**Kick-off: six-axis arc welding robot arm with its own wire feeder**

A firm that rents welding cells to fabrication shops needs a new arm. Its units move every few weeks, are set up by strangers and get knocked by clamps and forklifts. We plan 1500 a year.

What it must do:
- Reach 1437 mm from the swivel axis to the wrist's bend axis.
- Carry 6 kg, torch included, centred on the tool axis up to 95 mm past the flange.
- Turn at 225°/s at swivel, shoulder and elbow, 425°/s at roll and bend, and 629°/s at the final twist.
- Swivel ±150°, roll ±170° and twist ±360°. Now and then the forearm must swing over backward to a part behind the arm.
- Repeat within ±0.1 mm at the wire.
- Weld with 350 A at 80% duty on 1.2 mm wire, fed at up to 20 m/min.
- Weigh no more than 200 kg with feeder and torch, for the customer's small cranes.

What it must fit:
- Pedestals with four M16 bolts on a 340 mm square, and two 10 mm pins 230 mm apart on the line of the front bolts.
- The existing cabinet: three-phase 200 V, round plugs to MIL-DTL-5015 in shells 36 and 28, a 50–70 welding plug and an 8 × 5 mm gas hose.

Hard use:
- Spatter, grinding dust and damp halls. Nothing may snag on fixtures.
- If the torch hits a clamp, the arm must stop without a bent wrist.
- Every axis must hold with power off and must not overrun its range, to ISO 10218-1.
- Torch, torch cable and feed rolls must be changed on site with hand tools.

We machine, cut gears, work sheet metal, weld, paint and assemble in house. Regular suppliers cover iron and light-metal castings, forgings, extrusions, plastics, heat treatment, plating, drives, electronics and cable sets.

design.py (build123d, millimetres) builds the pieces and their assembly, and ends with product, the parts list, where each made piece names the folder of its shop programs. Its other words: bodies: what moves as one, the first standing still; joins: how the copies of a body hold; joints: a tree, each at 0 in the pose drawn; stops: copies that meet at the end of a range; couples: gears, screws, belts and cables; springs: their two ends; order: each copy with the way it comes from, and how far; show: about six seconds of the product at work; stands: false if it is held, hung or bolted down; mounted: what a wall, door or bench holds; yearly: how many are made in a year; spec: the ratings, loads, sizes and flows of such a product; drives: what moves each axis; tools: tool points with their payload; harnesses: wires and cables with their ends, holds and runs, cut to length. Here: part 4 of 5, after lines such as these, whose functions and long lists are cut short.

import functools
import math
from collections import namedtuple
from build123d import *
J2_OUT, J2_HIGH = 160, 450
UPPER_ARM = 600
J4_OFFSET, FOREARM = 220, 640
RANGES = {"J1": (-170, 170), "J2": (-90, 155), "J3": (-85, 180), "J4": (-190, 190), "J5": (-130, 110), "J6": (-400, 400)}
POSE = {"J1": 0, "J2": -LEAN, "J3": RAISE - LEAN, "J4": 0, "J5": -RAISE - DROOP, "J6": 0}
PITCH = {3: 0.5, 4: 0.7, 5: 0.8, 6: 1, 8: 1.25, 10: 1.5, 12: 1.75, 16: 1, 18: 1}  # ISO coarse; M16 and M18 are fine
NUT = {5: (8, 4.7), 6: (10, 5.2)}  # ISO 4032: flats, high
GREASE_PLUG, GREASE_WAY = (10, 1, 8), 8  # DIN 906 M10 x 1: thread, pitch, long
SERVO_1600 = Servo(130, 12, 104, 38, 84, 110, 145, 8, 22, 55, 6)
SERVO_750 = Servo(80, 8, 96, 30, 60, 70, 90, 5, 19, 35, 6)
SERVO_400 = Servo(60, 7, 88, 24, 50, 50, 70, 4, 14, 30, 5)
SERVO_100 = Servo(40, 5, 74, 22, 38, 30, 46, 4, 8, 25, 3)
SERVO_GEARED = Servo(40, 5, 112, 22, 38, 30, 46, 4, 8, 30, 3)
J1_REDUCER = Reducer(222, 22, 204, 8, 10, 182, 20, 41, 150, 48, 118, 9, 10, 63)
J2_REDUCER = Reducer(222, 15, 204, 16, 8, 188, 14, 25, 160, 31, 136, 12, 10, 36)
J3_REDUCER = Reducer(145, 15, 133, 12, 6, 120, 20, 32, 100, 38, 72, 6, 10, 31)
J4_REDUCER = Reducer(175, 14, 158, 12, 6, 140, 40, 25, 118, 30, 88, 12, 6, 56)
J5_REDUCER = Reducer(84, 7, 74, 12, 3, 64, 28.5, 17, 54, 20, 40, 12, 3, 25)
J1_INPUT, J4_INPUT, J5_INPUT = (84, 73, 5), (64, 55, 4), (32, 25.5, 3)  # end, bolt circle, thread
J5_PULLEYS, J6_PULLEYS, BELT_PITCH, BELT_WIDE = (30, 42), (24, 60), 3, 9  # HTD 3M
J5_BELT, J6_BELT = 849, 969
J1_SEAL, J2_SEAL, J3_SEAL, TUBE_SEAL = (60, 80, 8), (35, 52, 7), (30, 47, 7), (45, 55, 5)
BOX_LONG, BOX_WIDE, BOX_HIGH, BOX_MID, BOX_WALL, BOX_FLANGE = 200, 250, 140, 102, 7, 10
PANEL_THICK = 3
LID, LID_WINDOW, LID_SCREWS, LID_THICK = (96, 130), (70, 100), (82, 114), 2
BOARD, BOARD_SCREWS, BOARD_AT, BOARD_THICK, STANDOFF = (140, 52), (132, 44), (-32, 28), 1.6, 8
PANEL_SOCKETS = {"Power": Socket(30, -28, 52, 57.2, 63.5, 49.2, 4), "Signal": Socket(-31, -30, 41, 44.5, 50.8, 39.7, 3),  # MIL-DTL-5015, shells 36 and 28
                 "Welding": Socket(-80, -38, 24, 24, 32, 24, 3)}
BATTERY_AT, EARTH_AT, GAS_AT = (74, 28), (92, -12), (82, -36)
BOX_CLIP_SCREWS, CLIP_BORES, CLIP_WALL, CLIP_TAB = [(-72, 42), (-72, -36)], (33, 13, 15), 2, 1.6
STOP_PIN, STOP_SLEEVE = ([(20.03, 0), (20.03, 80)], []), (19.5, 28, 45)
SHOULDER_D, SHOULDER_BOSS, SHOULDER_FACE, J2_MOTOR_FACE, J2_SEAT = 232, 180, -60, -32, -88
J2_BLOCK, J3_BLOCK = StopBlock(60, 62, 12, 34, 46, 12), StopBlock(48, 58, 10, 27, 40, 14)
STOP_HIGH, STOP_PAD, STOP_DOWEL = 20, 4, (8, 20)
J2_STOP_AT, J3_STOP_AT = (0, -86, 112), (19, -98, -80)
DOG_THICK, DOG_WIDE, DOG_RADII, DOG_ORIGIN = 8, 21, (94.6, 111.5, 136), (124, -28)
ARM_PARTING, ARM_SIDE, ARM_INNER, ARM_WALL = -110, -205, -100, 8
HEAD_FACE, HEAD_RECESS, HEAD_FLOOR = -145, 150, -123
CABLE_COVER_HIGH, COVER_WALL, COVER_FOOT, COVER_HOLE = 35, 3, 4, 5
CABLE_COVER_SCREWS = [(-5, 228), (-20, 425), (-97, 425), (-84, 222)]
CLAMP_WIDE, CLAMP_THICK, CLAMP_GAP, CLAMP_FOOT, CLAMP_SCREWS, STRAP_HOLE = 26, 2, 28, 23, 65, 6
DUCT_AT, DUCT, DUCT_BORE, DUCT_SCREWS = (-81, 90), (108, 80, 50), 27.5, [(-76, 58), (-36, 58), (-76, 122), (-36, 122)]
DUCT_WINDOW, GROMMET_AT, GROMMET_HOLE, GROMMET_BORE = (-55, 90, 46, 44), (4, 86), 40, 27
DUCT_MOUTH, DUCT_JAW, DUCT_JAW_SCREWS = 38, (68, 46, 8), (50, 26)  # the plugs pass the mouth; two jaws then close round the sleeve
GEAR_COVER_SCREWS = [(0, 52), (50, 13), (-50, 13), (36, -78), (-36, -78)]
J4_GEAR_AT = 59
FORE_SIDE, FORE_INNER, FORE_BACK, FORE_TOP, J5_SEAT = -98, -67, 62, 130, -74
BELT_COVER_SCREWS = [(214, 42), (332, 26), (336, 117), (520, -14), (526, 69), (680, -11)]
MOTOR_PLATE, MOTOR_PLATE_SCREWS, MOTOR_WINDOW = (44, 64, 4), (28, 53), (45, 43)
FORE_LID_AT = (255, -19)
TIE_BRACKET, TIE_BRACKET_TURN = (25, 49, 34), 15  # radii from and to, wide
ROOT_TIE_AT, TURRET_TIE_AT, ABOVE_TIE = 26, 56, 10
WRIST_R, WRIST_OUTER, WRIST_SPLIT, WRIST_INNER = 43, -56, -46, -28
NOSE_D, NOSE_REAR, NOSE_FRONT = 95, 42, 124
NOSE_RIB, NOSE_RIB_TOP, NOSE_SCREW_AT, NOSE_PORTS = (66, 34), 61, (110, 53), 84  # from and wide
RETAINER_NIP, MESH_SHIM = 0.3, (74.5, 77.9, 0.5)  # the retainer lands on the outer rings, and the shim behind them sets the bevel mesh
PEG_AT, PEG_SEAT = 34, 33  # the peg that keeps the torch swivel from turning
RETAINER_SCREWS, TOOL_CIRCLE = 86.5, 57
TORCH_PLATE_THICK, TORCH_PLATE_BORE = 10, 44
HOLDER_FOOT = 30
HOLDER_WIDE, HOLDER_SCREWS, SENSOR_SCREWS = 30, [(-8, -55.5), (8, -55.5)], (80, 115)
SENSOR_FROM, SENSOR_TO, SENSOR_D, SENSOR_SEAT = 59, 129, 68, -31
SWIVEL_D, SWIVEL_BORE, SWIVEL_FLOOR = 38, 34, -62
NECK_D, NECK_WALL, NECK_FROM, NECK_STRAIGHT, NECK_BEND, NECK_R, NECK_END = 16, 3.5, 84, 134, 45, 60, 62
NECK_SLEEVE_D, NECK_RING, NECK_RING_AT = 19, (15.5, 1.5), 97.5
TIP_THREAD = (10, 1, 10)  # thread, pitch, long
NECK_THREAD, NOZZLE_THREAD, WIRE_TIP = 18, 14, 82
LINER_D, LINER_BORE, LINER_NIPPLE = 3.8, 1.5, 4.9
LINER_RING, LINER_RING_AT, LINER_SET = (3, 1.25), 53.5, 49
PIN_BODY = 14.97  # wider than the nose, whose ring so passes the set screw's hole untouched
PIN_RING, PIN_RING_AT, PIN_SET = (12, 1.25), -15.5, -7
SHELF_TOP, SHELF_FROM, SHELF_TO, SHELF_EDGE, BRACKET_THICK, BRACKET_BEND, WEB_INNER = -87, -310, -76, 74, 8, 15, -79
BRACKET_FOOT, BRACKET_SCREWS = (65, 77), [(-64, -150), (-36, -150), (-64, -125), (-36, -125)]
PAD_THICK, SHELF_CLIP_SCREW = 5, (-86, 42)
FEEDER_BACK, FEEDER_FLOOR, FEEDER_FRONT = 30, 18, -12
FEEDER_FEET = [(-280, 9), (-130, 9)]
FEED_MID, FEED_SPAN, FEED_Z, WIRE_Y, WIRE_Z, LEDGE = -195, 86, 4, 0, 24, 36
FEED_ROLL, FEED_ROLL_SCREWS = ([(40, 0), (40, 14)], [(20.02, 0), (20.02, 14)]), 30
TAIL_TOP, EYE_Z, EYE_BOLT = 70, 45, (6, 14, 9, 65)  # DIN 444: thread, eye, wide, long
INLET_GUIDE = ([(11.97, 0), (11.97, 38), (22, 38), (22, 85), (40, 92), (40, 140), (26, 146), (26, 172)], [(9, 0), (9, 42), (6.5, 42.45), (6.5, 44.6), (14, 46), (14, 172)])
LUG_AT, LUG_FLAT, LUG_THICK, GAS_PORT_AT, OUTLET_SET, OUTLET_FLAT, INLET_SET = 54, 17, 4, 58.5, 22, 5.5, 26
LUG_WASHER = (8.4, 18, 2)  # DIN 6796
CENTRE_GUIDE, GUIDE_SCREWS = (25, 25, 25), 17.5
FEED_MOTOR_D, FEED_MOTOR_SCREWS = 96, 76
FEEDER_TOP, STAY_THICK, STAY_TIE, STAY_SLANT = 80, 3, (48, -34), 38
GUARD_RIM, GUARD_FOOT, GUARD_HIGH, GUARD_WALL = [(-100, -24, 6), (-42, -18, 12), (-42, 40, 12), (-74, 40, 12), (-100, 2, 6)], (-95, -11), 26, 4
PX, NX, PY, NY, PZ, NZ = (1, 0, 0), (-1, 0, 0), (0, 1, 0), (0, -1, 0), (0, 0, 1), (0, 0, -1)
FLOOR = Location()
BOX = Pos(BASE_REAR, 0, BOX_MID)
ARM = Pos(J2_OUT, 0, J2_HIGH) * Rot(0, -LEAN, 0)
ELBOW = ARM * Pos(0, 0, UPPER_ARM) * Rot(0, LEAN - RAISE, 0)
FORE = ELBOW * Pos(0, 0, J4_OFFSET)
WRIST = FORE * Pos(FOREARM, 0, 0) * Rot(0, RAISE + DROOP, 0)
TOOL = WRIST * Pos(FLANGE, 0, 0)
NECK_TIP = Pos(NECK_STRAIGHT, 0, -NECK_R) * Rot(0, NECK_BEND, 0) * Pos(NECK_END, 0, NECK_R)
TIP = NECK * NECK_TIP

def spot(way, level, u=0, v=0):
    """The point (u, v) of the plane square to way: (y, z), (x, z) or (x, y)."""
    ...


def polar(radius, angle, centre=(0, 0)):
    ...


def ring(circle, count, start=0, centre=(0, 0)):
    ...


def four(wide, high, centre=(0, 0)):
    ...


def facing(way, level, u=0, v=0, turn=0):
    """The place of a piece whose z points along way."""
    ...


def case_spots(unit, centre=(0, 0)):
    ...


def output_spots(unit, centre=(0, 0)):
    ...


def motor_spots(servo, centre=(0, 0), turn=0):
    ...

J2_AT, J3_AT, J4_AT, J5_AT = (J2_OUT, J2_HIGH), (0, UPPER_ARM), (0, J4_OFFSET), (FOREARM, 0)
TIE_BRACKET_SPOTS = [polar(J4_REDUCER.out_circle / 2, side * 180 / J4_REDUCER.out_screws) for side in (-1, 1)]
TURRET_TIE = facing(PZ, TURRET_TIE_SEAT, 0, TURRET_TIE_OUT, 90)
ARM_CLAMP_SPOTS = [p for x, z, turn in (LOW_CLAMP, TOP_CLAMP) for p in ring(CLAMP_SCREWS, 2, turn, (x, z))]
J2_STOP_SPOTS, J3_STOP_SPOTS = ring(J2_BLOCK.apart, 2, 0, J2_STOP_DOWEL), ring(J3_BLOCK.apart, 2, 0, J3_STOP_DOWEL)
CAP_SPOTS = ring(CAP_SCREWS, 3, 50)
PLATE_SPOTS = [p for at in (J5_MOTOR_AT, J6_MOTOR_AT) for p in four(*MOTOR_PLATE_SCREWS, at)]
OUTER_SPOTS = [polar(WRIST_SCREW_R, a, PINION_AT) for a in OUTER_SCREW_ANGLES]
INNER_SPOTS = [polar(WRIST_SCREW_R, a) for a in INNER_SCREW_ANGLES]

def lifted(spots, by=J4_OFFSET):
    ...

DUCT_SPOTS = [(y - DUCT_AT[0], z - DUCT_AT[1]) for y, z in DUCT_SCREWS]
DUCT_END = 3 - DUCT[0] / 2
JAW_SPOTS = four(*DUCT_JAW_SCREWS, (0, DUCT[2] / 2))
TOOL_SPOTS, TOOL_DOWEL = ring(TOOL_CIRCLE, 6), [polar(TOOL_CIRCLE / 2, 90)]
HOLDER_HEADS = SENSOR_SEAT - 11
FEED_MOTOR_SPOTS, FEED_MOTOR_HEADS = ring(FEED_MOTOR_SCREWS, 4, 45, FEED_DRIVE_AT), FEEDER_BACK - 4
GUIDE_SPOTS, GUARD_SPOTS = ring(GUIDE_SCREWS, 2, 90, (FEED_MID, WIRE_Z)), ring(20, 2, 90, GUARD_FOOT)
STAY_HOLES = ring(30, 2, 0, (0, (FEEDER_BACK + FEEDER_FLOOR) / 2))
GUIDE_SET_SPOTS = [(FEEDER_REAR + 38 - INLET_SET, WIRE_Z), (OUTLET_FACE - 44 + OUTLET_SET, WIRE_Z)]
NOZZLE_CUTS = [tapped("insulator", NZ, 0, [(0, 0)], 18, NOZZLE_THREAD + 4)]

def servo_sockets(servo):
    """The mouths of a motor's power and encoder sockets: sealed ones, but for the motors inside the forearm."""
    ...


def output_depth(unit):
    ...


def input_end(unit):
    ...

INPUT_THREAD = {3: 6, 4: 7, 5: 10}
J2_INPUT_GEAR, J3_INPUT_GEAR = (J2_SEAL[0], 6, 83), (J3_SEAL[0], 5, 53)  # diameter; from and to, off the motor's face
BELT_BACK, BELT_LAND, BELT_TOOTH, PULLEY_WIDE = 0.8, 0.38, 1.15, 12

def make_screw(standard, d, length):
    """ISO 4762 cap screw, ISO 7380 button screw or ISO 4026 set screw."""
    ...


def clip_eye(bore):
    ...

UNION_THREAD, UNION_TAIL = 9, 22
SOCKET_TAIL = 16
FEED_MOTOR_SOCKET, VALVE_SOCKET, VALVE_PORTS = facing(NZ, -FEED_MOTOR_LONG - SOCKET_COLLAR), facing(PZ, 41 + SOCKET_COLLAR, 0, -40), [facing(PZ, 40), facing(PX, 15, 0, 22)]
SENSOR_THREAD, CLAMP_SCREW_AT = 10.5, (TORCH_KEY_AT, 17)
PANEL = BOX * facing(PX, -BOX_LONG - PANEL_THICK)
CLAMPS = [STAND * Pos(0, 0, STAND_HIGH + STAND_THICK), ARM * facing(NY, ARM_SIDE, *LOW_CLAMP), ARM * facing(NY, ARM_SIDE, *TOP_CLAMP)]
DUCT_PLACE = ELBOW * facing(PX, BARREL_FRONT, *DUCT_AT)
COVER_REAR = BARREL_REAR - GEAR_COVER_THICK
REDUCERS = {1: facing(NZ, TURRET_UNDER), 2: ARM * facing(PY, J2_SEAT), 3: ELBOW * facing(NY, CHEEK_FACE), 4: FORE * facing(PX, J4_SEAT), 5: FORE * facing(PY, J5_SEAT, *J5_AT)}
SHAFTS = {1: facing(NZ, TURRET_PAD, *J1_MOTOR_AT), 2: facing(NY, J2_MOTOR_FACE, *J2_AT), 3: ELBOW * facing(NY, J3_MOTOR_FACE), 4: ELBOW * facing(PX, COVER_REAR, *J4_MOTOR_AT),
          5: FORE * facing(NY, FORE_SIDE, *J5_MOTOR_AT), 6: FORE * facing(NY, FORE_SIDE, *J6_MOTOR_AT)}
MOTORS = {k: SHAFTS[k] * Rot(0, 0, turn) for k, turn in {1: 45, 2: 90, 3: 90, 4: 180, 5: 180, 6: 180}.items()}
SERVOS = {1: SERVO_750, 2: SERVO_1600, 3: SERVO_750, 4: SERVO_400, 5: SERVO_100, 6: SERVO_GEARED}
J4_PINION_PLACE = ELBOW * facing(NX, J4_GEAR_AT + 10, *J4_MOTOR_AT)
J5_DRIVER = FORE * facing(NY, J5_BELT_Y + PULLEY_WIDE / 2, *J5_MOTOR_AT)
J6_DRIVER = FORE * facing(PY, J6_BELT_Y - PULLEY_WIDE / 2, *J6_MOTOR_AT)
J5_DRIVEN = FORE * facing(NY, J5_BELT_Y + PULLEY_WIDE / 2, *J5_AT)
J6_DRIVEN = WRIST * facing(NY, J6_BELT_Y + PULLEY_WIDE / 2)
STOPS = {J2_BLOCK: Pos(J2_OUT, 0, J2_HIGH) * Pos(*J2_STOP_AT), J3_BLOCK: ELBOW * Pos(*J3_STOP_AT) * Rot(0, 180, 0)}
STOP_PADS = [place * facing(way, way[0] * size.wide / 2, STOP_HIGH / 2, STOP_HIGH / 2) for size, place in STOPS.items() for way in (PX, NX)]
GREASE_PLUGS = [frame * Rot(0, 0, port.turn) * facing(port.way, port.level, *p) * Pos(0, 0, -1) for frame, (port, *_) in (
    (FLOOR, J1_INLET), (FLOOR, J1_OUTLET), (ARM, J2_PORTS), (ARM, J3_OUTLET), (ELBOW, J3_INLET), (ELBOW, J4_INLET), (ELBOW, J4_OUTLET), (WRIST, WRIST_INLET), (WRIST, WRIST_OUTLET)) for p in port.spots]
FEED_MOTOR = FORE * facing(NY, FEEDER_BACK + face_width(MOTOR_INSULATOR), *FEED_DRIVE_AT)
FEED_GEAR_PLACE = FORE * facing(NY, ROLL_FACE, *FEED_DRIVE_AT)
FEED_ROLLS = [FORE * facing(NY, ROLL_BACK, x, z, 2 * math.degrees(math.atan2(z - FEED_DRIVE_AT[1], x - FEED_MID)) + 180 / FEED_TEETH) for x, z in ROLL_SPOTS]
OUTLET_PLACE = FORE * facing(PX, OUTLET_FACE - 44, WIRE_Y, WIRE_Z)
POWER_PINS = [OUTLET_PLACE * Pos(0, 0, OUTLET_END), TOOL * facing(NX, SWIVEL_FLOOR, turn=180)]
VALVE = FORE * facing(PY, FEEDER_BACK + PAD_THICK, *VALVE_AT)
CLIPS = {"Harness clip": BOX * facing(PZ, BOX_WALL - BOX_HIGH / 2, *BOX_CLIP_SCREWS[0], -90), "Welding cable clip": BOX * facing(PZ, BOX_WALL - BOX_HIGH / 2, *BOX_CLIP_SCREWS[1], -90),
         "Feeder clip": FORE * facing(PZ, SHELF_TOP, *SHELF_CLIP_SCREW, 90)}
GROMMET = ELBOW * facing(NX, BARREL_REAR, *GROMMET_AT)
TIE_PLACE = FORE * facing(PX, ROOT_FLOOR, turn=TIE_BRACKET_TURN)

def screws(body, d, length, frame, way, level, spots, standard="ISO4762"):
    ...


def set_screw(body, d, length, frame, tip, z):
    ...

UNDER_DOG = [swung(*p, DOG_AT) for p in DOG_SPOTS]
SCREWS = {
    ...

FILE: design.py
    "Dog screw": screws("upper arm", 8, 40, ARM, PY, J2_SEAT + J2_REDUCER.thick + DOG_THICK, UNDER_DOG, "ISO7380"),
    "J2 motor screw": screws("turret", 8, 25, MOTORS[2], NZ, -SERVO_1600.flange, motor_spots(SERVO_1600)),
    "J2 draw screw": screws("J2 rotor", 6, 40, SHAFTS[2], PZ, J2_INPUT_GEAR[2], [(0, 0)]),
    "Arm clamp screw": screws("upper arm", 5, 12, ARM, NY, ARM_SIDE - CLAMP_THICK, ARM_CLAMP_SPOTS),
    "Cable cover screw": screws("upper arm", 4, 12, ARM, NY, ARM_SIDE - COVER_FOOT, CABLE_COVER_SCREWS, "ISO7380"),
    "Cap screw": screws("upper arm", 4, 12, ARM, NY, HEAD_FACE - COVER_WALL, lifted(CAP_SPOTS, UPPER_ARM)),
    "J3 output screw": screws("upper arm", 10, 35, ARM, NY, HEAD_FACE, output_spots(J3_REDUCER, J3_AT)),
    "J3 case screw": screws("elbow", 6, 25, REDUCERS[3], PZ, J3_REDUCER.thick, case_spots(J3_REDUCER)),
    "J3 motor screw": screws("elbow", 5, 16, MOTORS[3], NZ, -SERVO_750.flange, motor_spots(SERVO_750)),
    "J3 draw screw": screws("J3 rotor", 6, 30, SHAFTS[3], PZ, J3_INPUT_GEAR[2], [(0, 0)]),
    "J3 stop screw": screws("elbow", J3_BLOCK.screw, 30, ELBOW, NZ, J3_STOP_AT[2] - J3_BLOCK.under, J3_STOP_SPOTS),
    "Duct screw": screws("elbow", 5, 50, DUCT_PLACE, PZ, DUCT[2] - 9, DUCT_SPOTS),
    "Duct jaw screw": screws("elbow", 5, 16, DUCT_PLACE, NX, DUCT_END - DUCT_JAW[2], JAW_SPOTS, "ISO7380"),
    "J4 case screw": screws("elbow", 6, 25, REDUCERS[4], PZ, J4_REDUCER.thick, case_spots(J4_REDUCER)),
    "J4 gear screw": screws("J4 input", 4, 12, FORE, NX, J4_GEAR_AT, ring(J4_INPUT[1], 6)),
    "Gear cover screw": screws("elbow", 5, 20, FORE, NX, COVER_REAR, GEAR_COVER_SCREWS),
    "J4 motor screw": screws("elbow", 4, 16, MOTORS[4], NZ, -SERVO_400.flange, motor_spots(SERVO_400)),
    "J4 set screw": set_screw("J4 rotor", 4, 6, J4_PINION_PLACE, SERVO_400.shaft / 2, 15),
    "J4 output screw": screws("forearm", 6, 25, TIE_PLACE, PZ, 0, ring(J4_REDUCER.out_circle, J4_REDUCER.out_screws, 15)[1:-1]),
    "Tie bracket screw": screws("forearm", 6, 25, TIE_PLACE, PZ, CLAMP_THICK, TIE_BRACKET_SPOTS),
    "Turret tie screw": screws("turret", 6, 10, TURRET_TIE, PZ, CLAMP_THICK, TIE_BRACKET_SPOTS),
    "Box clip screw": screws("base", 6, 8, BOX, PZ, BOX_WALL - BOX_HIGH / 2 + CLIP_TAB, BOX_CLIP_SCREWS),
    "Shelf clip screw": screws("elbow", 6, 16, FORE, NZ, SHELF_TOP - BRACKET_THICK, [SHELF_CLIP_SCREW]),
    "J5 case screw": screws("forearm", 3, 12, REDUCERS[5], PZ, J5_REDUCER.thick, ring(J5_REDUCER.circle, J5_REDUCER.screws)),
    "J5 motor screw": screws("forearm", 4, 10, MOTORS[5], NZ, -SERVO_100.flange, motor_spots(SERVO_100)),
    "J6 motor screw": screws("forearm", 4, 10, MOTORS[6], NZ, -SERVO_100.flange, motor_spots(SERVO_100)),
    "Motor plate screw": screws("forearm", 4, 10, FORE, NY, FORE_SIDE - MOTOR_PLATE[2], PLATE_SPOTS),
    "J5 set screw": set_screw("J5 rotor", 4, 4, J5_DRIVER, 4, PULLEY_WIDE + 3.5),
    "J6 set screw": set_screw("J6 rotor", 4, 4, J6_DRIVER, 4, PULLEY_WIDE + 3.5),
    "Cross shaft set screw": set_screw("cross shaft", 4, 6, J6_DRIVEN, 4, PULLEY_WIDE / 2),
    "J5 pulley screw": screws("J5 input", 3, 8, J5_DRIVEN, PZ, PULLEY_WIDE - 3, ring(J5_INPUT[1], 6)),
    "Belt cover screw": screws("forearm", 4, 12, FORE, NY, FORE_SIDE - COVER_FOOT, BELT_COVER_SCREWS, "ISO7380"),
    "Forearm lid screw": screws("forearm", 4, 10, FORE, PZ, FORE_TOP + 0.5 + LID_THICK, four(*LID_SCREWS, FORE_LID_AT), "ISO7380"),
    "J5 output screw": screws("wrist", 3, 10, WRIST, PY, WRIST_SPLIT - 4, output_spots(J5_REDUCER)),
    "Wrist outer screw": screws("wrist", 4, 16, WRIST, NY, WRIST_OUTER, OUTER_SPOTS),
    "Wrist inner screw": screws("wrist", 4, 20, WRIST, PY, WRIST_INNER - 5, INNER_SPOTS),
    "Retainer screw": screws("wrist", 3, 10, WRIST, PX, NOSE_FRONT + 5, ring(RETAINER_SCREWS, 6, 30)),
    "Accessory screw": screws("wrist", 5, 8, WRIST, NY, 2 - NOSE_RIB[1] / 2, [NOSE_SCREW_AT], "ISO7380"),
    "Swivel peg": screws("wrist", 5, 16, WRIST, PY, PEG_SEAT, [(PEG_AT, 0)]),
    "Swivel set screw": set_screw("wrist", 8, 10, POWER_PINS[1], PIN_BODY / 2, PIN_SET),
    "Power pin screw": set_screw("elbow", 8, 10, POWER_PINS[0], PIN_BODY / 2, PIN_SET),
    "Tool screw": screws("torch", 5, 16, TOOL, PX, TORCH_PLATE_THICK, TOOL_SPOTS),
    "Holder screw": screws("torch", 5, 30, TOOL, PX, HOLDER_FOOT, HOLDER_SCREWS),
    "Sensor screw": screws("torch", 6, 20, TOOL, NZ, HOLDER_HEADS, [(x, 0) for x in SENSOR_SCREWS]),
    "Torch clamp screw": screws("torch neck", 4, 16, TOOL, NY, -7, [CLAMP_SCREW_AT]),
    "Bracket screw": screws("elbow", 8, 25, FORE, NX, SHELF_TO, BRACKET_SCREWS),
    "Feeder foot screw": screws("elbow", 6, 25, FORE, NZ, SHELF_TOP - BRACKET_THICK - 2, FEEDER_FEET),
    "Feed motor screw": screws("elbow", 5, 16, FORE, NY, FEED_MOTOR_HEADS - 1.5, FEED_MOTOR_SPOTS),
    "Guide screw": screws("elbow", 4, 35, FORE, NY, FEEDER_FLOOR - CENTRE_GUIDE[1], GUIDE_SPOTS),
    "Front roll screw": screws("feed roll 1", 3, 20, FEED_ROLLS[0], PZ, 23, ring(FEED_ROLL_SCREWS, 3)),
    "Rear roll screw": screws("feed roll 2", 3, 20, FEED_ROLLS[1], PZ, 23, ring(FEED_ROLL_SCREWS, 3)),
    "Stay screw": screws("elbow", 5, 12, FORE * Pos(FEED_MID, 0), PZ, FEEDER_TOP + STAY_THICK, STAY_HOLES),
    "Guard screw": screws("elbow", 5, 35, FORE, NY, FEEDER_FRONT - GUARD_HIGH, GUARD_SPOTS),
    "Feed set screw": set_screw("feed drive", 4, 6, FEED_GEAR_PLACE, 5, 13),
    "Valve screw": screws("elbow", 5, 20, VALVE, PZ, 5.5, ring(44, 2)),
    "Lug screw": screws("elbow", 8, 14, OUTLET_PLACE, NX, -LUG_FLAT - LUG_THICK - LUG_WASHER[2], [(0, LUG_AT)]),  # the welding cable's lug lies under its spring washer
    "Liner set screw": set_screw("elbow", 4, 16, OUTLET_PLACE, LINER_NIPPLE / 2, LINER_SET),
    "Inlet set screw": screws("elbow", 6, 6, FORE, NY, WIRE_Y - INLET_GUIDE[0][0][0] / 2 - 6, GUIDE_SET_SPOTS[:1], "ISO4026"),
    "Outlet set screw": screws("elbow", 6, 6, FORE, NY, WIRE_Y - OUTLET_FLAT - 6, GUIDE_SET_SPOTS[1:], "ISO4026"),
}


def fitted(name):
    row = SCREWS[name]
    return [place * make_screw(row.standard, row.d, row.length) for place in row.places]


# ================================================================ parts list
def point(frame, *p):
    return [round(v, 4) for v in (frame * Pos(*p)).position] if p else [round(v, 4) for v in frame.position]


def heading(frame, way=PZ):
    return [round(v, 7) for v in ((frame * Pos(*way)).position - frame.position).normalized()]


def copies(name, count=None):
    return [f"{name}-{k + 1}" for k in range(count or len(SCREWS[name].places))]


def made(name, material, finish, folder=None):
    return {name: {"folder": folder or name.lower().replace(" ", "_"), "material": material, "finish": finish}}


def bought(what, grams, finish="bright steel", material="steel", threads=()):
    return {"bought": what, "material": material, "finish": finish, "grams": grams, **({"threads": list(threads)} if threads else {})}


def threads(d, way, start, end, spots=((0, 0),), male=False):
    return [{"male": male, "d": d, "pitch": PITCH[d], "from": spot(way, start, *p), "to": spot(way, end, *p)} for p in spots]


WHITE, DARK, BLACK = "#d9d6cd paint", "#2e2e33 paint", "black plastic"
A356, IRON, ALLOY, MILD, PLATE_STEEL, GEAR_STEEL, BRASS, ACETAL = "aluminium A356", "cast iron", "aluminium 6061-T6", "mild steel S235", "structural steel S355", "case-hardening steel 16MnCr5", "brass C360", "acetal (POM)"
TOUGH_STEEL, LAMINATE = "alloy steel 42CrMo4", "phenolic laminate"
MADE = [
    ("Base", IRON, DARK), ("Turret", IRON, DARK), ("Connector box", A356, DARK), ("Upper arm", A356, WHITE), ("Elbow housing", A356, WHITE), ("Cable duct", A356, WHITE),
    ("Forearm", A356, WHITE), ("Wrist housing", A356, WHITE), ("Cable cover", "ABS V0", "#d9d6cd plastic"), ("Belt cover", "ABS V0", "#d9d6cd plastic"), ("Elbow cap", "ABS V0", "#d9d6cd plastic"),
    ("Connector plate", MILD, DARK), ("Access lid", MILD, DARK), ("Clamp stand", MILD, DARK), ("Sleeve clamp", MILD, "zinc steel"), ("Tie bracket", MILD, "zinc steel"), ("Turret tie bracket", MILD, "zinc steel"), ("Stop dog", PLATE_STEEL, "blackened steel"),
    ("Motor plate", MILD, "blackened steel"), ("Feeder bracket", PLATE_STEEL, DARK), ("Insulating pad", ACETAL, BLACK), ("Stop block", MILD, "blackened steel"), ("Encoder board", "FR4", "green plastic"),
    ("Centre gear", TOUGH_STEEL, "steel"), ("J1 pinion", TOUGH_STEEL, "steel"), ("J4 gear", GEAR_STEEL, "steel"), ("J4 pinion", GEAR_STEEL, "steel"), ("Wrist gear", TOUGH_STEEL, "steel"),
    ("Feed gear", LAMINATE, BLACK), ("Feed roll", GEAR_STEEL, "steel"), ("Pressure roll", GEAR_STEEL, "steel"),
    ("Cable tube", "steel C45", "steel"), ("Roll tube", "steel C45", "steel"), ("Cross shaft", TOUGH_STEEL, "steel"), ("Tool flange shaft", TOUGH_STEEL, "steel"),
    ("Bearing spacer", "steel C45", "steel"), ("Bearing retainer", ALLOY, WHITE), ("Gear cover", ALLOY, WHITE), ("Wrist plate", ALLOY, WHITE),
    ("Torch plate", ALLOY, "aluminium"), ("Torch holder", ALLOY, "aluminium"), ("Torch collar", ACETAL, BLACK), ("Torch body", LAMINATE, BLACK), ("Inner spacer", "steel C45", "steel"),
    ("Torch neck", "copper", "copper"), ("Tip holder", BRASS, "brass"), ("Motor insulator", LAMINATE, "#6b4632 plastic"), ("Gas nozzle", "copper", "nickel"),
    ("Feeder housing", ALLOY, "#45463f paint"), ("Pressure arm", ALLOY, "#45463f paint"), ("Pressure spring", "spring steel", "steel"), ("Tension knob", ACETAL, BLACK),
    ("Centre guide", BRASS, "brass"), ("Inlet guide", ALLOY, "black paint"), ("Feeder outlet", BRASS, "brass"),
    ("Guide tube", BRASS, "brass"), ("Roll gear", TOUGH_STEEL, "blackened steel"), ("Spring cup", MILD, "zinc steel"), ("Cable stay", MILD, DARK), ("Valve pad", ACETAL, BLACK), ("Terminal guard", ACETAL, BLACK),
    ("Bracket foot", PLATE_STEEL, DARK), ("Duct jaw", PLATE_STEEL, WHITE), ("Elbow stop block", MILD, "blackened steel"), ("Stop pin", TOUGH_STEEL, "blackened steel"),
]
PIECES = {name: entry for row in MADE for name, entry in made(*row).items()}
PIECES["Torch neck"]["threads"] = [{"male": male, "d": d, "pitch": pitch, "from": point(NECK_TIP), "to": point(NECK_TIP, -long, 0, 0)}
                                   for male, d, pitch, long in ((True, NECK_D, PITCH[NECK_D], NECK_THREAD), (False, *TIP_THREAD[:2], TIP_THREAD[2] + 2))]
PIECES["Tip holder"]["threads"] = [{"male": True, "d": TIP_THREAD[0], "pitch": TIP_THREAD[1], "from": [0, 0, 0], "to": [0, 0, TIP_THREAD[2] - 2]}]
PIECES["Gas nozzle"]["threads"] = threads(18, PZ, 3, NOZZLE_CUTS[0].depth)
TORCH_MOUNT = "through-arm torch mount with collision sensor, 24 V break contact, and rotary coupling for 350 A, gas and signal, bore 26"
MOTOR_NAMES = {
    SERVO_1600: ("AC servo motor 200 V 1600 W, 7.6 N m, high-speed winding 13 A for 5000 rpm at most, with 24 V brake 13 N m and absolute encoder", 7600),
    SERVO_750: ("AC servo motor 200 V 750 W, 2.4 N m, with 24 V brake 3.8 N m and absolute encoder", 3000),
    SERVO_400: ("AC servo motor 200 V 400 W, 1.27 N m, 6500 rpm at most, with 24 V brake 1.6 N m and absolute encoder", 1600),
    SERVO_100: ("AC servo motor 200 V 100 W, 0.32 N m, with 24 V brake 0.38 N m and absolute encoder", 650),
    SERVO_GEARED: ("AC servo gear motor 200 V 100 W with planetary head 5 to 1, 1.4 N m, with 24 V brake 1.9 N m and absolute encoder", 1000),
}
for k, servo in SERVOS.items():
    what, grams = MOTOR_NAMES[servo]
    shaft_grams = round(math.pi / 4 * servo.shaft**2 * (servo.body + servo.reach - 10) * 0.00785)
    PIECES[f"J{k} motor"] = bought(f"{what} (J{k})", grams - shaft_grams, "black paint")
    PIECES[f"J{k} motor shaft"] = bought(f"{what} (J{k})", shaft_grams, threads=threads(6, PZ, servo.reach, servo.reach - 15) if servo.shaft > SERVO_400.shaft else ())
for k, unit, end, what, grams in (
    (1, J1_REDUCER, J1_INPUT, "hollow cycloidal reducer with main bearings, size 50C, 32.54 to 1, 490 N m", (6400, 7400, 520)),
    (2, J2_REDUCER, None, "two-stage cycloidal reducer with main bearings and input gear, size 80E, 120 to 1, 784 N m", (6100, 4300, 320)),
    (3, J3_REDUCER, None, "two-stage cycloidal reducer with main bearings and input gear, size 25N, 121 to 1, 245 N m", (1900, 2900, 150)),
    (4, J4_REDUCER, J4_INPUT, "hollow-shaft strain wave reducer with crossed roller bearing, size 40, 50 to 1, 137 N m", (5200, 1540, 660)),
    (5, J5_REDUCER, J5_INPUT, "hollow-shaft strain wave reducer with crossed roller bearing, size 17, 50 to 1, 16 N m", (680, 220, 100)),
):
    PIECES[f"J{k} reducer case"] = bought(what, grams[0], "blackened steel", "alloy steel")
    PIECES[f"J{k} reducer output"] = bought(what, grams[1], material="bearing steel", threads=threads(unit.out_screw, PZ, unit.face, unit.face - output_depth(unit), output_spots(unit)))
    PIECES[f"J{k} reducer input"] = bought(what, grams[2], material="alloy steel", threads=threads(end[2], PZ, input_end(unit), input_end(unit) + INPUT_THREAD[end[2]], ring(end[1], 6)) if end else ())
for name, size in (("J1 seal", J1_SEAL), ("J2 seal", J2_SEAL), ("J3 seal", J3_SEAL), ("Tube seal", TUBE_SEAL)):
    PIECES[name] = bought("rotary shaft seal {} x {} x {}, type A, nbr".format(*size), size[1] / 3, "black rubber", "rubber NBR")
for side in ("outer", "inner"):
    PIECES |= {f"Gear bearing {side} ring": {"bought": "BEARING 6800"}, f"Pinion bearing {side} ring": {"bought": "BEARING 6000"},
               f"Pulley bearing {side} ring": {"bought": "BEARING 688"}, f"Roll bearing {side} ring": {"bought": "BEARING 6200"},
               f"Tool bearing {side} ring": bought("thin section bearing 60 x 78 x 10, radial, sealed, 11.4 kN", 52, "ground steel", "bearing steel")}
HUB_THREAD = threads(4, PY, 8, 4, [(0, PULLEY_WIDE + 3.5)])
PIECES |= {
    "J5 motor pulley": bought("slim-hub timing pulley HTD 3M, 30 teeth, for a belt of 9, hub 16, bore 8 with keyway", 22, "aluminium", "aluminium 6061", HUB_THREAD),
    "J6 motor pulley": bought("slim-hub timing pulley HTD 3M, 24 teeth, for a belt of 9, hub 16, bore 8 with keyway", 14, "aluminium", "aluminium 6061", HUB_THREAD),
    "J5 pulley": bought("timing pulley HTD 3M, 42 teeth, 9 mm belt, finish bored for a flange", 22, "aluminium", "aluminium 6061"),
    "J6 pulley": bought("timing pulley HTD 3M, 60 teeth, 9 mm belt, bore 8 with keyway", 78, "aluminium", "aluminium 6061", threads(4, PY, 27, 4, [(0, PULLEY_WIDE / 2)])),
    **{f"J{k} belt": {**bought(f"timing belt HTD 3M, 9 wide, endless, {length} long, {length // BELT_PITCH} teeth", length / 50, "black rubber", "rubber"), "flexible": True} for k, length in ((5, J5_BELT), (6, J6_BELT))},
    "Bevel pinion": bought("bevel pinion shaft, module 1, 18 teeth, hardened, lapped with its wheel", 25),
    "Crown wheel": bought("bevel gear, module 1, 72 teeth, hardened, lapped with its pinion, bore 50", 260),
    "Mesh shim": bought("laminated shim ring {} x {} x {}, peeled in steps of 0.025".format(*MESH_SHIM), 2),
    "Pulley key": bought("parallel key DIN6885 A 3 x 3 x 10, steel C45", 0.7),
    "Grease plug": bought("taper screw plug DIN906 M10x1, steel, hexagon socket 5", 3.9, "blackened steel", MILD,
                          [{"male": True, "d": GREASE_PLUG[0], "pitch": GREASE_PLUG[1], "taper": "1:16", "from": [0, 0, 0], "to": [0, 0, -GREASE_PLUG[2]]}]),
    "Roll bush": bought("flanged composite bush 10 x 12 x 9, flange 18", 3.4, "grey steel", "mild steel strip with sintered bronze and PTFE lining"),
    "Stop dowel": {"bought": "ISO2338 {}x{}".format(*STOP_DOWEL)},
    "Roll shim": bought("shim ring DIN 988 10 x 16 x 1", 1),
    "Dowel": {"bought": "ISO2338 4x10"},
    **{f"M{d} nut": {"bought": f"ISO4032 M{d}", "finish": "zinc steel"} for d in NUT},
    "Wrist plug": bought("sealing disc DIN 470, 12", 1, "zinc steel"),
    "Eye bolt": bought("eye bolt DIN 444 M6 x 65", 20, "zinc steel", threads=threads(6, PZ, EYE_BOLT[3], EYE_BOLT[3] - 28, male=True)),
    "Eye pivot": bought("shoulder screw ISO 7379 6 x 12, M5", 7, threads=threads(5, PZ, 0, -10, male=True)),
    "Stop sleeve": bought("polyurethane spring tube {} x {} x {}, 90 Shore A".format(*STOP_SLEEVE), 16, "black rubber", "polyurethane rubber"),
    "Stop pad": bought("polyurethane pad 20 x 20 x 4, 95 Shore A", 2, "black rubber", "polyurethane rubber"),
    "Roll axle": bought("shoulder screw ISO 7379 10 x 25, M8", 28, threads=threads(8, PZ, 0, -10, male=True)),
    "Pressure axle": bought("shoulder screw ISO 7379 10 x 10, M8", 20, threads=threads(8, PZ, 0, -10, male=True)),
    "Arm pivot": bought("shoulder screw ISO 7379 8 x 13, M6", 12, threads=threads(6, PZ, 0, -10, male=True)),
    "Feed motor": bought("DC disc gear motor 42 V 90 W, 4 N m, 200 rpm, with encoder", 1450, "black paint", threads=threads(5, PZ, 0, -12, ring(FEED_MOTOR_SCREWS, 4, 45))),
    "Feed motor shaft": bought("DC disc gear motor 42 V 90 W, 4 N m, 200 rpm, with encoder", 45),
    "Gas valve": bought("solenoid valve for shielding gas, 2/2, 24 V 5 W, with sealed M12 socket", 280, BLACK, "brass", threads(5, PZ, 40, 33) + threads(5, PX, 15, 8, [(0, 22)])),
    **{name: bought(f"cushioned cable clip, bore {bore}, band 15, for M6", bore / 2, "zinc steel") for name, bore in zip(CLIPS, CLIP_BORES)},
    "Grommet": bought(f"split cable grommet for a hole of {GROMMET_HOLE}, bore {GROMMET_BORE}", 10, "black rubber", "rubber NBR"),
    "Gas fitting": bought("hose nipple M5 for hose 8 x 5", 6, "nickel", "brass", threads(5, PZ, 0, -5, male=True)),
    "Gas union": bought("bulkhead hose union M6 for hose 8 x 5", 20, "brass", "brass", threads(6, PZ, 0, UNION_THREAD, male=True)),
    "Insulating bush": bought("insulating shoulder washer M6", 1, BLACK, "PA6-GF30"),
    "Shoulder washer": bought("insulating shoulder washer M5", 0.3, BLACK, "PA6-GF30"),
    "Lug washer": bought("conical spring washer DIN 6796 M8", 3, "zinc steel", "spring steel"),
    "Shock sensor": bought(TORCH_MOUNT, 420, "black paint", "aluminium", threads(6, PZ, SENSOR_SEAT, SENSOR_SEAT + SENSOR_THREAD, [(x, 0) for x in SENSOR_SCREWS])),
    "Sensor carrier": bought(TORCH_MOUNT, 130, "black paint", "aluminium", threads(4, PY, 0.75, 14, [CLAMP_SCREW_AT])),
    "Torch swivel": bought(TORCH_MOUNT, 380, BLACK, "brass", threads(8, PY, SWIVEL_D / 2, 7, [(0, SWIVEL_FLOOR - PIN_SET)])),
    "Power pin": bought("power pin 15 of a coaxial torch cable, crimped on", 55, "brass", "brass"),
    "Pin ring": {"bought": "ORING {}x{}".format(*PIN_RING)},
    "Neck ring": {"bought": "ORING {}x{}".format(*NECK_RING)},
    "Torch key": bought("zirconia dowel pin 4 x 10", 0.8, "white plastic", "ceramic"),
    "Neck sleeve": {**bought("glass-braided silicone sleeve 16 x 19, 260 C", 12, "black rubber", "silicone rubber"), "flexible": True},
    "Nozzle insulator": bought("nozzle insulator for a 350 A torch, glass-bonded mica, 400 C, M16 x 1 to M18 x 1", 14, "#6b4632 plastic", "ceramic",
                               threads(NECK_D, PZ, 0, 16) + threads(18, PZ, 36, 36 - NOZZLE_THREAD, male=True)),
    "Cable liner": bought("coiled steel liner for wire 1.2, with grooved nipple", 5),
    "Liner ring": {"bought": "ORING {}x{}".format(*LINER_RING)},
    "Neck liner": {**bought("coiled steel neck liner for wire 1.2, with nipple", 12), "flexible": True},
    "Contact tip": bought("contact tip M6 for wire 1.2", 12, "copper", "copper", threads(6, PZ, 0, -7, male=True)),
    "Power socket": bought("circular flange socket MIL-DTL-5015, shell 36, 40 solder contacts of 13 A and 7 of 23 A, 500 V", 190, "grey steel", "aluminium"),
    "Signal socket": bought("circular flange socket MIL-DTL-5015, shell 28, 26 solder contacts of 13 A", 110, "grey steel", "aluminium"),
    "Welding socket": bought("insulated welding panel socket 50-70, 400 A", 150, BLACK, "brass"),
    "Backup battery": bought("lithium primary battery pack 3.6 V 5.2 Ah (2 x ER14505) in its holder, with fuse and leads", 50, BLACK, "ABS"),
    "Standoff": bought("hexagon standoff M3 x 8, male-female", 2, "brass", "brass", threads(3, PZ, 0, -4, male=True) + threads(3, PZ, STANDOFF, 2)),
    **{name: {"bought": f"{row.standard} M{row.d}x{row.length}", "finish": "zinc steel" if "cover" in name else "blackened steel"} for name, row in SCREWS.items()},
}

BODIES = {
    "base": [],
    "turret": ["Turret", "J1 reducer case", "J1 seal", "J1 motor", "Clamp stand", "Sleeve clamp", "Stop block", "J2 motor", "J2 reducer output", "J2 seal", "Turret tie bracket", "M5 nut-2", "M5 nut-3",
               "Stop dowel", *copies("Stop pad", 2), *copies("Grease plug", 2)],
    "upper arm": ["Upper arm", "J2 reducer case", "Stop dog", *copies("Grease plug", 5)[2:], "Cable cover", "Elbow cap", "Sleeve clamp-2", "Sleeve clamp-3", "J3 reducer output"],
    "elbow": ["Elbow housing", "J3 reducer case", "J3 seal", "J3 motor", "Elbow stop block", "Cable duct", "J4 reducer case", "Gear cover", "Tube seal", "J4 motor", "Feeder bracket", "Insulating pad",
              "Feeder housing", "Feed motor", "Centre guide", "Inlet guide", "Feeder outlet", "Cable liner", "Liner ring", *copies("Gas fitting", 3), "Gas valve", "Grommet", "Feeder clip", "M6 nut-2",
              "Stop dowel-2", "Stop pad-3", "Stop pad-4", *copies("Grease plug", 8)[5:], "Bracket foot", "Motor insulator", "Valve pad", "Cable stay", "Terminal guard", "Lug washer", "Power pin", "Pin ring",
              *copies("Guide tube", 3), *copies("Shoulder washer", 6), *(c for name in ("Insulating bush", "Roll axle", "Arm pivot", "Eye pivot", "Duct jaw") for c in copies(name, 2))],
    "forearm": ["Forearm", "J4 reducer output", "Roll tube", "Tie bracket", "Belt cover", "Access lid-2", "Motor plate", "Motor plate-2", "J5 motor", "J6 motor", "J5 belt", "J6 belt", "J5 reducer case"],
    "wrist": ["Wrist housing", "Wrist plate", "J5 reducer output", "Dowel", "Dowel-2", "Tube seal-2", "Wrist plug", "Gear bearing outer ring", *copies("Pinion bearing outer ring", 2),
              *copies("Tool bearing outer ring", 2), "Bearing spacer", "Bearing retainer", "Mesh shim", "Grease plug-9", "Grease plug-10", "Torch swivel", "Power pin-2", "Pin ring-2"],
    "torch": ["Tool flange shaft", "Crown wheel", "Inner spacer", *copies("Tool bearing inner ring", 2), *copies("Dowel", 7)[2:], "Torch plate", "Torch holder", "Shock sensor", "Torch collar"],
    "torch neck": ["Sensor carrier", "Neck ring", "Torch body", "Torch key", "Torch neck", "Neck sleeve", "Tip holder", "Nozzle insulator", "Gas nozzle", "Neck liner", "Contact tip"],
    "J1 input": ["J1 reducer input", "Centre gear"], "J1 rotor": ["J1 motor shaft", "J1 pinion"],
    "J2 rotor": ["J2 motor shaft", "J2 reducer input"], "J3 rotor": ["J3 motor shaft", "J3 reducer input"],
    "J4 input": ["J4 reducer input", "J4 gear"], "J4 rotor": ["J4 motor shaft", "J4 pinion"],
    "J5 input": ["J5 reducer input", "J5 pulley", "Pulley bearing outer ring"], "J5 rotor": ["J5 motor shaft", "J5 motor pulley"],
    "J6 rotor": ["J6 motor shaft", "J6 motor pulley"], "cross shaft": ["Cross shaft", "Wrist gear", "J6 pulley", "Pulley key", "Gear bearing inner ring", "Pulley bearing inner ring"],
    "bevel shaft": ["Bevel pinion", "Wrist gear-2", *copies("Pinion bearing inner ring", 2)],
    "feed drive": ["Feed motor shaft", "Feed gear"],
    **{f"feed roll {k}": [f"Roll gear-{k}", f"Feed roll-{k}", f"Roll bush-{k}", f"Roll bush-{k + 2}"] for k in (1, 2)},
    **{f"eye bolt {k}": [f"{name}-{k}" for name in ("Eye bolt", "Tension knob", "Pressure spring")] for k in (1, 2)},
    **{f"spring cup {k}": [f"Spring cup-{k}"] for k in (1, 2)},
    **{f"pressure arm {k}": [f"{name}-{k}" for name in ("Pressure arm", "Roll shim", "Pressure axle", "Roll bearing inner ring")] for k in (1, 2)},
    **{f"pressure roll {k}": [f"Pressure roll-{k}", f"Roll bearing outer ring-{k}"] for k in (1, 2)},
}


def named(*names):
    """Copies by name: all of a kind of screw, else the first unless a number is given."""
    return [c for name in names for c in (copies(name) if name in SCREWS else [name if "-" in name or "@" in name else f"{name}-1"])]


def hinge(name, on, moves, frame, way=PZ, **more):
    if name in RANGES:
        more["range"] = [end - POSE[name] for end in RANGES[name]]
    return {"name": name, "type": "hinge", "on": on, "moves": moves, "at": point(frame), "axis": heading(frame, way), **more}


def spin(body, on, frame, way=PZ):
    return hinge(body, on, body, frame, way)


def couple(follows, drive, ratio, *between, **more):
    return {"follows": follows, "drive": drive, "ratio": ratio, "between": named(*between), **more}


# ================================================================ order of assembly
# The joint faces of every gear room take liquid gasket, and the plugs and screws that reach into one take thread sealant.
# All other screws but the earth and lug screws take thread lock. Each gear room is filled with grease through its inlet until the outlet runs.
def put(names, frame=None, way=PZ, travel=60):
    return {"put": named(*names.split(", ")), **({"from": heading(frame, way), "travel": travel} if frame else {})}


def drive_in(*names, past=4):
    return [put(name, SCREWS[name].places[0], PZ, SCREWS[name].length + past) for name in names]


def group(name, steps, frame, way, travel):
    return [{"group": name, "steps": steps}, put(f"@{name}", frame, way, travel)]


def reducer(k, parts=("case", "output", "input")):
    return ", ".join(f"J{k} reducer {part}" for part in parts)


def motor(k):
    return f"J{k} motor, J{k} motor shaft"


def bearing(name, k=1):
    return f"{name} bearing outer ring-{k}, {name} bearing inner ring-{k}"

def plugs(*numbers):
    return [put(f"Grease plug-{k}", GREASE_PLUGS[k - 1], PZ, 18) for k in numbers]


def stop(name, k):
    place = list(STOPS.values())[k - 1]
    return group(name.lower(), [put(name), put(f"Stop dowel-{k}", place, NZ, 15), *(put(f"Stop pad-{n}", STOP_PADS[n - 1], PZ, 10) for n in (2 * k - 1, 2 * k))], place, PZ, 30)


def power_pin(k):
    return group(f"power pin {k}", [put(f"Power pin-{k}"), put(f"Pin ring-{k}", POWER_PINS[k - 1], NZ, 10)], POWER_PINS[k - 1], PZ, 40 * k)


def input_drive(k):
    steps = [put(motor(k)), put(f"J{k} reducer input", SHAFTS[k]), *drive_in(f"J{k} draw screw")]
    return [*group(f"J{k} drive", steps, SHAFTS[k], NZ, 120), *drive_in(f"J{k} motor screw", past=140)]


def belt_drive(k):
    steps = [put(motor(k)), put(f"Motor plate-{k - 4}", SHAFTS[k]), *drive_in(f"J{k} motor screw", past=140), put(f"J{k} motor pulley", SHAFTS[k]), *drive_in(f"J{k} set screw")]
    return group(f"J{k} drive", steps, FORE, NY, 160)


SWIVEL_ORDER = [
    put("Base"), put("Stop pin, Cable tube", FLOOR, PZ, 80), put("Stop sleeve", FLOOR), put("Connector box", BOX, NX), *drive_in("Box screw", "Base earth screw"),
    *group("turret", [
        put("Turret"), put("J1 seal", FLOOR, NZ, 70), put("J2 seal", FLOOR, NY),
        *group("J1 gearing", [put(reducer(1)), put("Centre gear", FLOOR), *drive_in("Centre gear screw")], FLOOR, NZ, 70), *drive_in("J1 case screw")], FLOOR, PZ, 140),
    *drive_in("J1 carrier screw"),
    *group("J1 drive", [put(motor(1)), put("J1 pinion", FLOOR, NZ), *drive_in("J1 set screw")], FLOOR, PZ, 60), *drive_in("J1 motor screw", past=130),
    put("Clamp stand, Turret tie bracket", FLOOR), *stop("Stop block", 1), *drive_in("Stand screw", "J2 stop screw", "Turret tie screw"), *plugs(1, 2),
]
ARM_ORDER = [
    *group("upper arm", [put("Upper arm"), put(reducer(2, ("case", "output")), ARM, PY), put("Stop dog", ARM, PY), *drive_in("J2 case screw", "Dog screw")], ARM, NY, 60),
    *drive_in("J2 carrier screw"), *plugs(3, 4), *input_drive(2),
]
ELBOW_ORDER = [
    *group("elbow", [
        put("Elbow housing"), put("J3 seal", ELBOW, NY), put(reducer(3, ("case", "output")), ELBOW, NY), *drive_in("J3 case screw"), *input_drive(3),
        *stop("Elbow stop block", 2), *drive_in("J3 stop screw"),
        *group("J4 gearing", [put(reducer(4)), put("J4 gear", FORE, NX), *drive_in("J4 gear screw")], FORE, PX, 100), *drive_in("J4 case screw"),
        *group("J4 drive", [put("Gear cover"), put("Tube seal", FORE, PX), put(motor(4), FORE, NX), *drive_in("J4 motor screw", past=100), put("J4 pinion", FORE, PX), *drive_in("J4 set screw")], FORE, NX, 60),
        *drive_in("Gear cover screw"), put("Cable duct", FORE, PX), *drive_in("Duct screw")], ARM, PY, 60),
    *drive_in("J3 output screw"), *plugs(5, 6, 7, 8), put("Elbow cap", ARM, NY), *drive_in("Cap screw"),
]
WRIST_ORDER = [
    *group("forearm", [put("Forearm"), put("Roll tube", FORE, NX, 30)], FORE, PX, 120), put("Tie bracket", FORE, PX, 300), *drive_in("J4 output screw", "Tie bracket screw"),
    put(reducer(5), FORE, PY), *drive_in("J5 case screw"), put("J5 pulley", FORE, NY), *drive_in("J5 pulley screw"),
    put("Wrist plate", WRIST, PY), *drive_in("J5 output screw"), put("Dowel, Dowel-2", WRIST, PY, 20),
    *group("cross shaft", [put("Cross shaft"), put("Wrist gear", WRIST, PY, 20), put(bearing("Gear"), WRIST, NY, 90)], WRIST, PY, 100),
    *group("bevel shaft", [put("Bevel pinion"), put("Wrist gear-2", WRIST, NY, 30), put(bearing("Pinion", 2), WRIST, NY, 20), put(bearing("Pinion"), WRIST, NY, 20)], WRIST, PY, 40),
    *group("wrist", [
        put("Wrist housing"), put("Tube seal-2, Mesh shim", WRIST, PX, 90),
        *group("tool shaft", [put("Tool flange shaft"), *(put(name, WRIST, NX, 100) for name in ("Bearing retainer", bearing("Tool"), "Bearing spacer, Inner spacer", bearing("Tool", 2), "Crown wheel"))], WRIST, PX, 100),
        *drive_in("Retainer screw", "Accessory screw"), *plugs(9, 10)], WRIST, PY, 40),
    *drive_in("Wrist outer screw", "Wrist inner screw"), put("Wrist plug", WRIST, NY, 10), put(bearing("Pulley"), WRIST, NY, 30), put("Pulley key", J6_DRIVEN, PX, 10),
    put("J6 pulley", WRIST, NY, 30), put("Cross shaft set screw", J6_DRIVEN, PY, 32),
    *belt_drive(6), *belt_drive(5), {"put": ["J5 belt-1"], "in_place": "wound"}, {"put": ["J6 belt-1"], "in_place": "wound"},  # looped over the pulleys, and tensioned by sliding the motor plates
    *drive_in("Motor plate screw"),
    put("Belt cover", FORE, NY), *drive_in("Belt cover screw"),
]
TORCH_ORDER = [
    *group("torch plate", [put("Torch plate"), put("Dowel-3", TOOL, NX, 20), put("Dowel-4, Dowel-5", TOOL, PX, 20)], TOOL, PX, 30), *drive_in("Tool screw"), put("Torch collar", TOOL, PX, 20),
    *group("torch mount", [put("Torch holder"), put("Dowel-6, Dowel-7", TOOL, PZ, 20), put("Shock sensor, Sensor carrier, Torch swivel", TOOL, PZ), *drive_in("Sensor screw"),
                           put("Neck ring", TOOL, PX), *power_pin(2), *drive_in("Swivel set screw")], TOOL, PX, 190),
    *drive_in("Holder screw", "Swivel peg"), *power_pin(1), *drive_in("Power pin screw"),
    *group("torch", [put("Torch neck"), {**put("Neck sleeve"), "along": "Torch neck-1"}, put("Torch body", TOOL, NX, 130), put("Torch key", TOOL, NZ, 15), put("Tip holder", TIP, PX, 20),
                     {"put": ["Neck liner-1"], "in_place": "threaded"}, put("Nozzle insulator", TIP, PX), put("Contact tip", TIP, PX, 20), put("Gas nozzle", TIP, PX, 80)], TOOL, PX, 80),
    *drive_in("Torch clamp screw", past=12), put("Terminal guard", FORE, NY, 30), *drive_in("Guard screw"), put("Access lid-2", FORE), *drive_in("Forearm lid screw"),
]
FEEDER_ORDER = [
    *group("bracket", [put("Feeder bracket"), put("Bracket foot", FORE, PX, 20)], FORE, NX, 30), *drive_in("Bracket screw"), put("Insulating pad", FORE, PZ, 20),
    *group("feeder", [
        put("Feeder housing"),
        put("Motor insulator", FORE, PY), put("Feed motor, Feed motor shaft", FORE, PY), put(", ".join(copies("Shoulder washer", 4)), FORE, NY), *drive_in("Feed motor screw"),
        put("Feed gear", FORE, NY), *drive_in("Feed set screw"),
        *(step for k in (1, 2) for step in group(f"roll gear {k}", [put(f"Roll gear-{k}"), put(f"Roll bush-{k}", FORE, PY, 15), put(f"Roll bush-{k + 2}", FORE, NY, 15)], FORE, NY, 60)),
        put("Roll axle, Roll axle-2", FORE, NY), put("Feed roll, Feed roll-2", FORE, NY), *drive_in("Front roll screw", "Rear roll screw"),
        *group("inlet", [put("Inlet guide"), put("Guide tube", FORE, PX)], FORE, NX, 70),
        *group("outlet", [put("Feeder outlet"), put("Guide tube-3", FORE, NX)], FORE, PX, 100), put("Gas fitting", FORE, PY),
        *group("liner", [put("Cable liner"), put("Liner ring", FORE, NX, 15)], FORE, PX, 60), put("Liner set screw", FORE, PZ, 25),
        put("Lug washer", FORE, NY, 20), *drive_in("Lug screw", "Inlet set screw", "Outlet set screw"),
        *group("centre guide", [put("Centre guide"), put("Guide tube-2", FORE, NX)], FORE, NY, 60), *drive_in("Guide screw"), put("Eye bolt, Eye bolt-2", FORE, NY), put("Eye pivot, Eye pivot-2", FORE, NY),
        *(step for k in (1, 2) for step in group(f"pressure arm {k}", [put(f"Pressure arm-{k}"), *(put(name, FORE, NY, 30) for name in (f"Roll shim-{k}", bearing("Roll", k), f"Pressure roll-{k}", f"Pressure axle-{k}"))], FORE, PZ, 60)),
        put("Arm pivot, Arm pivot-2", FORE, NY), *(put(f"{name}, {name}-2", FORE) for name in ("Spring cup", "Pressure spring", "Tension knob")), put("Cable stay", FORE), *drive_in("Stay screw"),
        put("Valve pad", FORE, PY), put("Gas valve", FORE, PY), put("Shoulder washer-5, Shoulder washer-6", FORE, PY), *drive_in("Valve screw"), put("Gas fitting-2", FORE, PY), put("Gas fitting-3", FORE, PX)], FORE, PZ, 60),
    put("Insulating bush, Insulating bush-2", FORE, NZ, 20), *drive_in("Feeder foot screw"),
]
CLOSING_ORDER = [
    {**put("Harness clip, Welding cable clip"), "path": [[0, 0, 12], [-130, 0, 0]]}, *drive_in("Box earth screw", past=135),
    *group("panel", [put("Connector plate"), put("Power socket, Signal socket, Welding socket, Gas union", PANEL, NZ), *drive_in("Socket screw", "Power socket screw", "Earth screw"), put("M5 nut", PANEL, NZ, 15), put("M6 nut", PANEL, PZ, 30),
                     put("Backup battery, " + ", ".join(copies("Standoff", 4)), PANEL), put("Encoder board", PANEL), *drive_in("Battery screw", "Board screw")], PANEL, NZ, 60),
    *drive_in("Panel screw"), put("Feeder clip", FORE, PY), put("Grommet", GROMMET, PZ, 120), *drive_in("Box clip screw", past=135), *drive_in("Shelf clip screw"), put("M6 nut-2", FORE, PZ, 10),
    put("Sleeve clamp", FLOOR, PZ, 20), *drive_in("Turret clamp screw"), put("M5 nut-2, M5 nut-3", FLOOR, NZ, 10),
    put("Sleeve clamp-2, Sleeve clamp-3, Cable cover", ARM, NY), *drive_in("Arm clamp screw", "Cable cover screw"),
    put("Duct jaw", ELBOW, PZ, 20), put("Duct jaw-2", ELBOW, NZ, 20), *drive_in("Duct jaw screw"),
    put("Access lid", BOX), *drive_in("Box lid screw"),
]


def welding(x, y, z, lean=0):
    """The axes that put the wire tip at a place, the nozzle leaning so far from upright."""
    tip = (WRIST.inverse() * TIP * Pos(WIRE_TIP, 0, 0)).position
    flange = NECK_BEND - 90 + lean
    back = polar(tip.length, flange + math.degrees(math.atan2(tip.Z, tip.X)))
    out, up = math.hypot(x, y) - J2_OUT - back[0], z - J2_HIGH - back[1]
    span, fore = math.hypot(out, up), math.hypot(FOREARM, J4_OFFSET)
    arm = math.degrees(math.atan2(up, out) + math.acos((UPPER_ARM**2 + span**2 - fore**2) / (2 * UPPER_ARM * span)))
    elbow = polar(UPPER_ARM, arm)
    raised = math.degrees(math.atan2(up - elbow[1], out - elbow[0]) - math.atan2(J4_OFFSET, FOREARM))
    axes = {"J1": math.degrees(math.atan2(y, x)), "J2": 90 - arm, "J3": raised + 90 - arm, "J4": 0, "J5": flange - raised, "J6": 0}
    return {name: round(angle - POSE[name], 1) for name, angle in axes.items()}


# ================================================================ wiring
# The cabinet holds the servo drives, the brake outputs and the two-channel stop circuit that cuts them; all rails come from it.
#   200 V three-phase, one drive an axis   power socket    rated: J2 13 A (on contacts of 23 A), J1 and J3 4 A, J4 2.4 A, J5 and J6 1.1 A; up to three times that while speeding up
#   24 V, one output a brake or valve      power socket    J2 0.9 A, J1 and J3 0.45 A, J4 to J6 0.3 A, gas valve 0.2 A
#   42 V, feeder drive                     power socket    feed motor 3 A
#   5 V, encoder inputs                    signal socket   six encoders, 0.55 A, through the encoder board; the feeder's encoder direct
#   24 V, stop circuit input               signal socket   break contact of the shock sensor, 0.01 A, through its swivel
#   3.6 V, backup battery                  encoder board   turn counters
#   welding current                        welding socket  350 A at 80% duty (313 A r.m.s.), to the feeder's outlet and on through the torch cable
# The drain wires of the signal cables' screens have contacts of their own, earthed in the cabinet; the motor cables' screens join their PE cores.
ENCODER_NETS = ["+5V", "GND", "VBAT", "SCREEN", "PS{}+", "PS{}-"]
LINK_NETS = ["+5V_IN", "GND", *(name.format(k) for k in SERVOS for name in ENCODER_NETS[4:]), "SCREEN"]
ENCODER_COLOURS = ["red", "black", "orange", "grey", "blue", "violet"]
LINK_COLOURS = ENCODER_COLOURS[:2] + 6 * ENCODER_COLOURS[4:] + ["grey"]
MOTOR_AMPS = {SERVO_1600: (13, 0.9), SERVO_750: (4, 0.45), SERVO_400: (2.4, 0.3), SERVO_100: (1.1, 0.3), SERVO_GEARED: (1.1, 0.3)}  # a phase, the brake
MOTOR_CABLES = {1: ("6x0.75", 8.1), 3: ("6x0.75", 8.1), 4: ("6x0.5", 7.2), 5: ("6x0.25", 6.1), 6: ("6x0.25", 6.1)}  # size, across
J2_WIRES = 4 * ["AWG12"] + 2 * ["AWG20"]  # a cable of this size is too stiff for the twist of J1: single wires, in a closed sleeve where they lie open
PLUG_EXITS = {"motor1": PX, "encoder1": PX, "motor2": NX, "encoder2": NX, "motor3": PX, "encoder3": PX, "motor4": PZ, "encoder4": NX}  # the sealed plugs are angled
WELD_CABLE_D, WELD_AMPS, SLEEVE = 13.4, 313, "sleeve"


def end(on, by, place, way=PZ, **more):
    return {"on": named(on)[0], "by": by, "at": point(place), "out": heading(place, way), **({"row": heading(place, PX)} if way == PZ else {}), **more}


def tail(name, **more):
    return end(f"{name} socket", "solder", PANEL * Pos(*PANEL_SOCKETS[name][:2], SOCKET_TAIL), **more)


def contacts(name, columns, rows, pitch):
    """The places of a panel socket's contacts."""
    y, z, *_ = PANEL_SOCKETS[name]
    return {str(k + 1): point(PANEL, y + pitch * (k % columns - (columns - 1) / 2), z + pitch * (k // columns - (rows - 1) / 2), SOCKET_TAIL) for k in range(columns * rows)}


def hold(how, copy, place, at, way=PY):
    return {how: named(copy)[0], "at": point(place, *at), "along": heading(place, way)}


def clipped(name):
    return hold("by", name, CLIPS[name], clip_eye(CLIP_BORES[list(CLIPS).index(name)]))


def via(frame, *points):
    return [point(frame, *p) for p in points]


def hose(start, to):
    return {"kind": "black PU hose 8x5", "d": 8, "from": start, "to": to}


def motor_cores(k):
    amps, brake = MOTOR_AMPS[SERVOS[k]]
    return [(f"U{k}", "red", amps), (f"V{k}", "white", amps), (f"W{k}", "black", amps), ("PE", "green-yellow", 0), (f"BRAKE{k}+", "yellow", brake), (f"BRAKE{k}-", "brown", brake)]


def motor_end(k, plug, mouth, way):
    angled = {"exit": heading(MOTORS[k], way), "row": heading(MOTORS[k], way[::-1])} if way else {}
    return end(f"J{k} motor", plug, MOTORS[k] * mouth, keyed="numbered sleeves", **angled)


def power_cable(size, d, to, after, cores):
    return {"kind": f"{size} robot cable", "d": d, "from": "power", "to": to, "cores": [[net, str(after + pin), str(pin), colour, amps] for pin, (net, colour, amps) in enumerate(cores, 1)]}


def sensor_cable(start, to, pin=1):
    return {"kind": "2x0.14 robot cable", "d": 3.6, "from": start, "to": to, "cores": [["SHOCK+", str(pin), "1", "brown", 0.01], ["SHOCK-", str(pin + 1), "2", "blue", 0.01]]}


def sleeved(*run):
    return {"via": list(run), "cover": "braid"}


SENSOR_PLUG = FORE * facing(PX, 250, FORE_BACK - 11.5, 36)  # on the wall of the motor room, under the lid
ARM_HARNESS = {
    "name": "Arm", "after": "Box earth screw-1",  # soldered to its sockets while the connector plate is still off
    "ends": {
        "power": tail("Power", pins=contacts("Power", 7, 6, 5.5)), "signal": tail("Signal", pins=contacts("Signal", 5, 5, 5.5)),
        "earth": end("Earth screw", "ring M5", PANEL * Pos(*EARTH_AT, PANEL_THICK), NX), "gas": end("Gas union", "fitting", PANEL * Pos(*GAS_AT, UNION_TAIL)),
        "link": {"board": "Encoder board-1", "ref": "J7"},
        "box earth": end("Box earth screw", "ring M5", SCREWS["Box earth screw"].places[0], (-1, 1, 0)),
        "arm earth": end("Arm clamp screw-1", "ring M5", SCREWS["Arm clamp screw"].places[0], PY),
        **{f"board{k}": {"board": "Encoder board-1", "ref": f"J{k}", "keyed": "numbered sleeves"} for k in SERVOS},
        **{f"{name}{k}": motor_end(k, *socket, PLUG_EXITS.get(f"{name}{k}")) for k, servo in SERVOS.items() for name, socket in zip(("motor", "encoder"), servo_sockets(servo).items())},
        "feed": end("Feed motor", "M17 7", FEED_MOTOR * FEED_MOTOR_SOCKET, exit=heading(FORE, NZ)), "valve": end("Gas valve", "M12 8", VALVE * VALVE_SOCKET, keyed="numbered sleeves", exit=heading(FORE, NX), row=heading(FORE, PZ)),
        "inlet": end("Gas fitting-2", "fitting", VALVE * VALVE_PORTS[0] * Pos(0, 0, 16)), "sensor": end("Forearm", "JST SM 2", SENSOR_PLUG, NZ, mates="Sensor lead.plug"),
    },
    "holds": {
        "box": {**clipped("Harness clip"), "after": "Box clip screw-1"}, "shelf": clipped("Feeder clip"),
        **{name: hold("by", f"Sleeve clamp-{k + 1}", CLAMPS[k], (0, 0, CLAMP_GAP / 2)) for k, name in enumerate(("turret", "low", "top"))},
        "duct": hold("by", "Duct jaw", DUCT_PLACE, (DUCT_END - DUCT_JAW[2] / 2, 0, DUCT[2] / 2), PX), "neck": hold("by", "Grommet", GROMMET, (0, 0, 0), PZ),
        "root": hold("tie", "Tie bracket", TIE_PLACE, (TIE_BRACKET[0] - 8, 0, ROOT_TIE_AT), PZ), "crown": hold("tie", "Turret tie bracket", TURRET_TIE, (TIE_BRACKET[0] - 10, 0, TURRET_TIE_AT), (0.15, 0, 1)),
    },
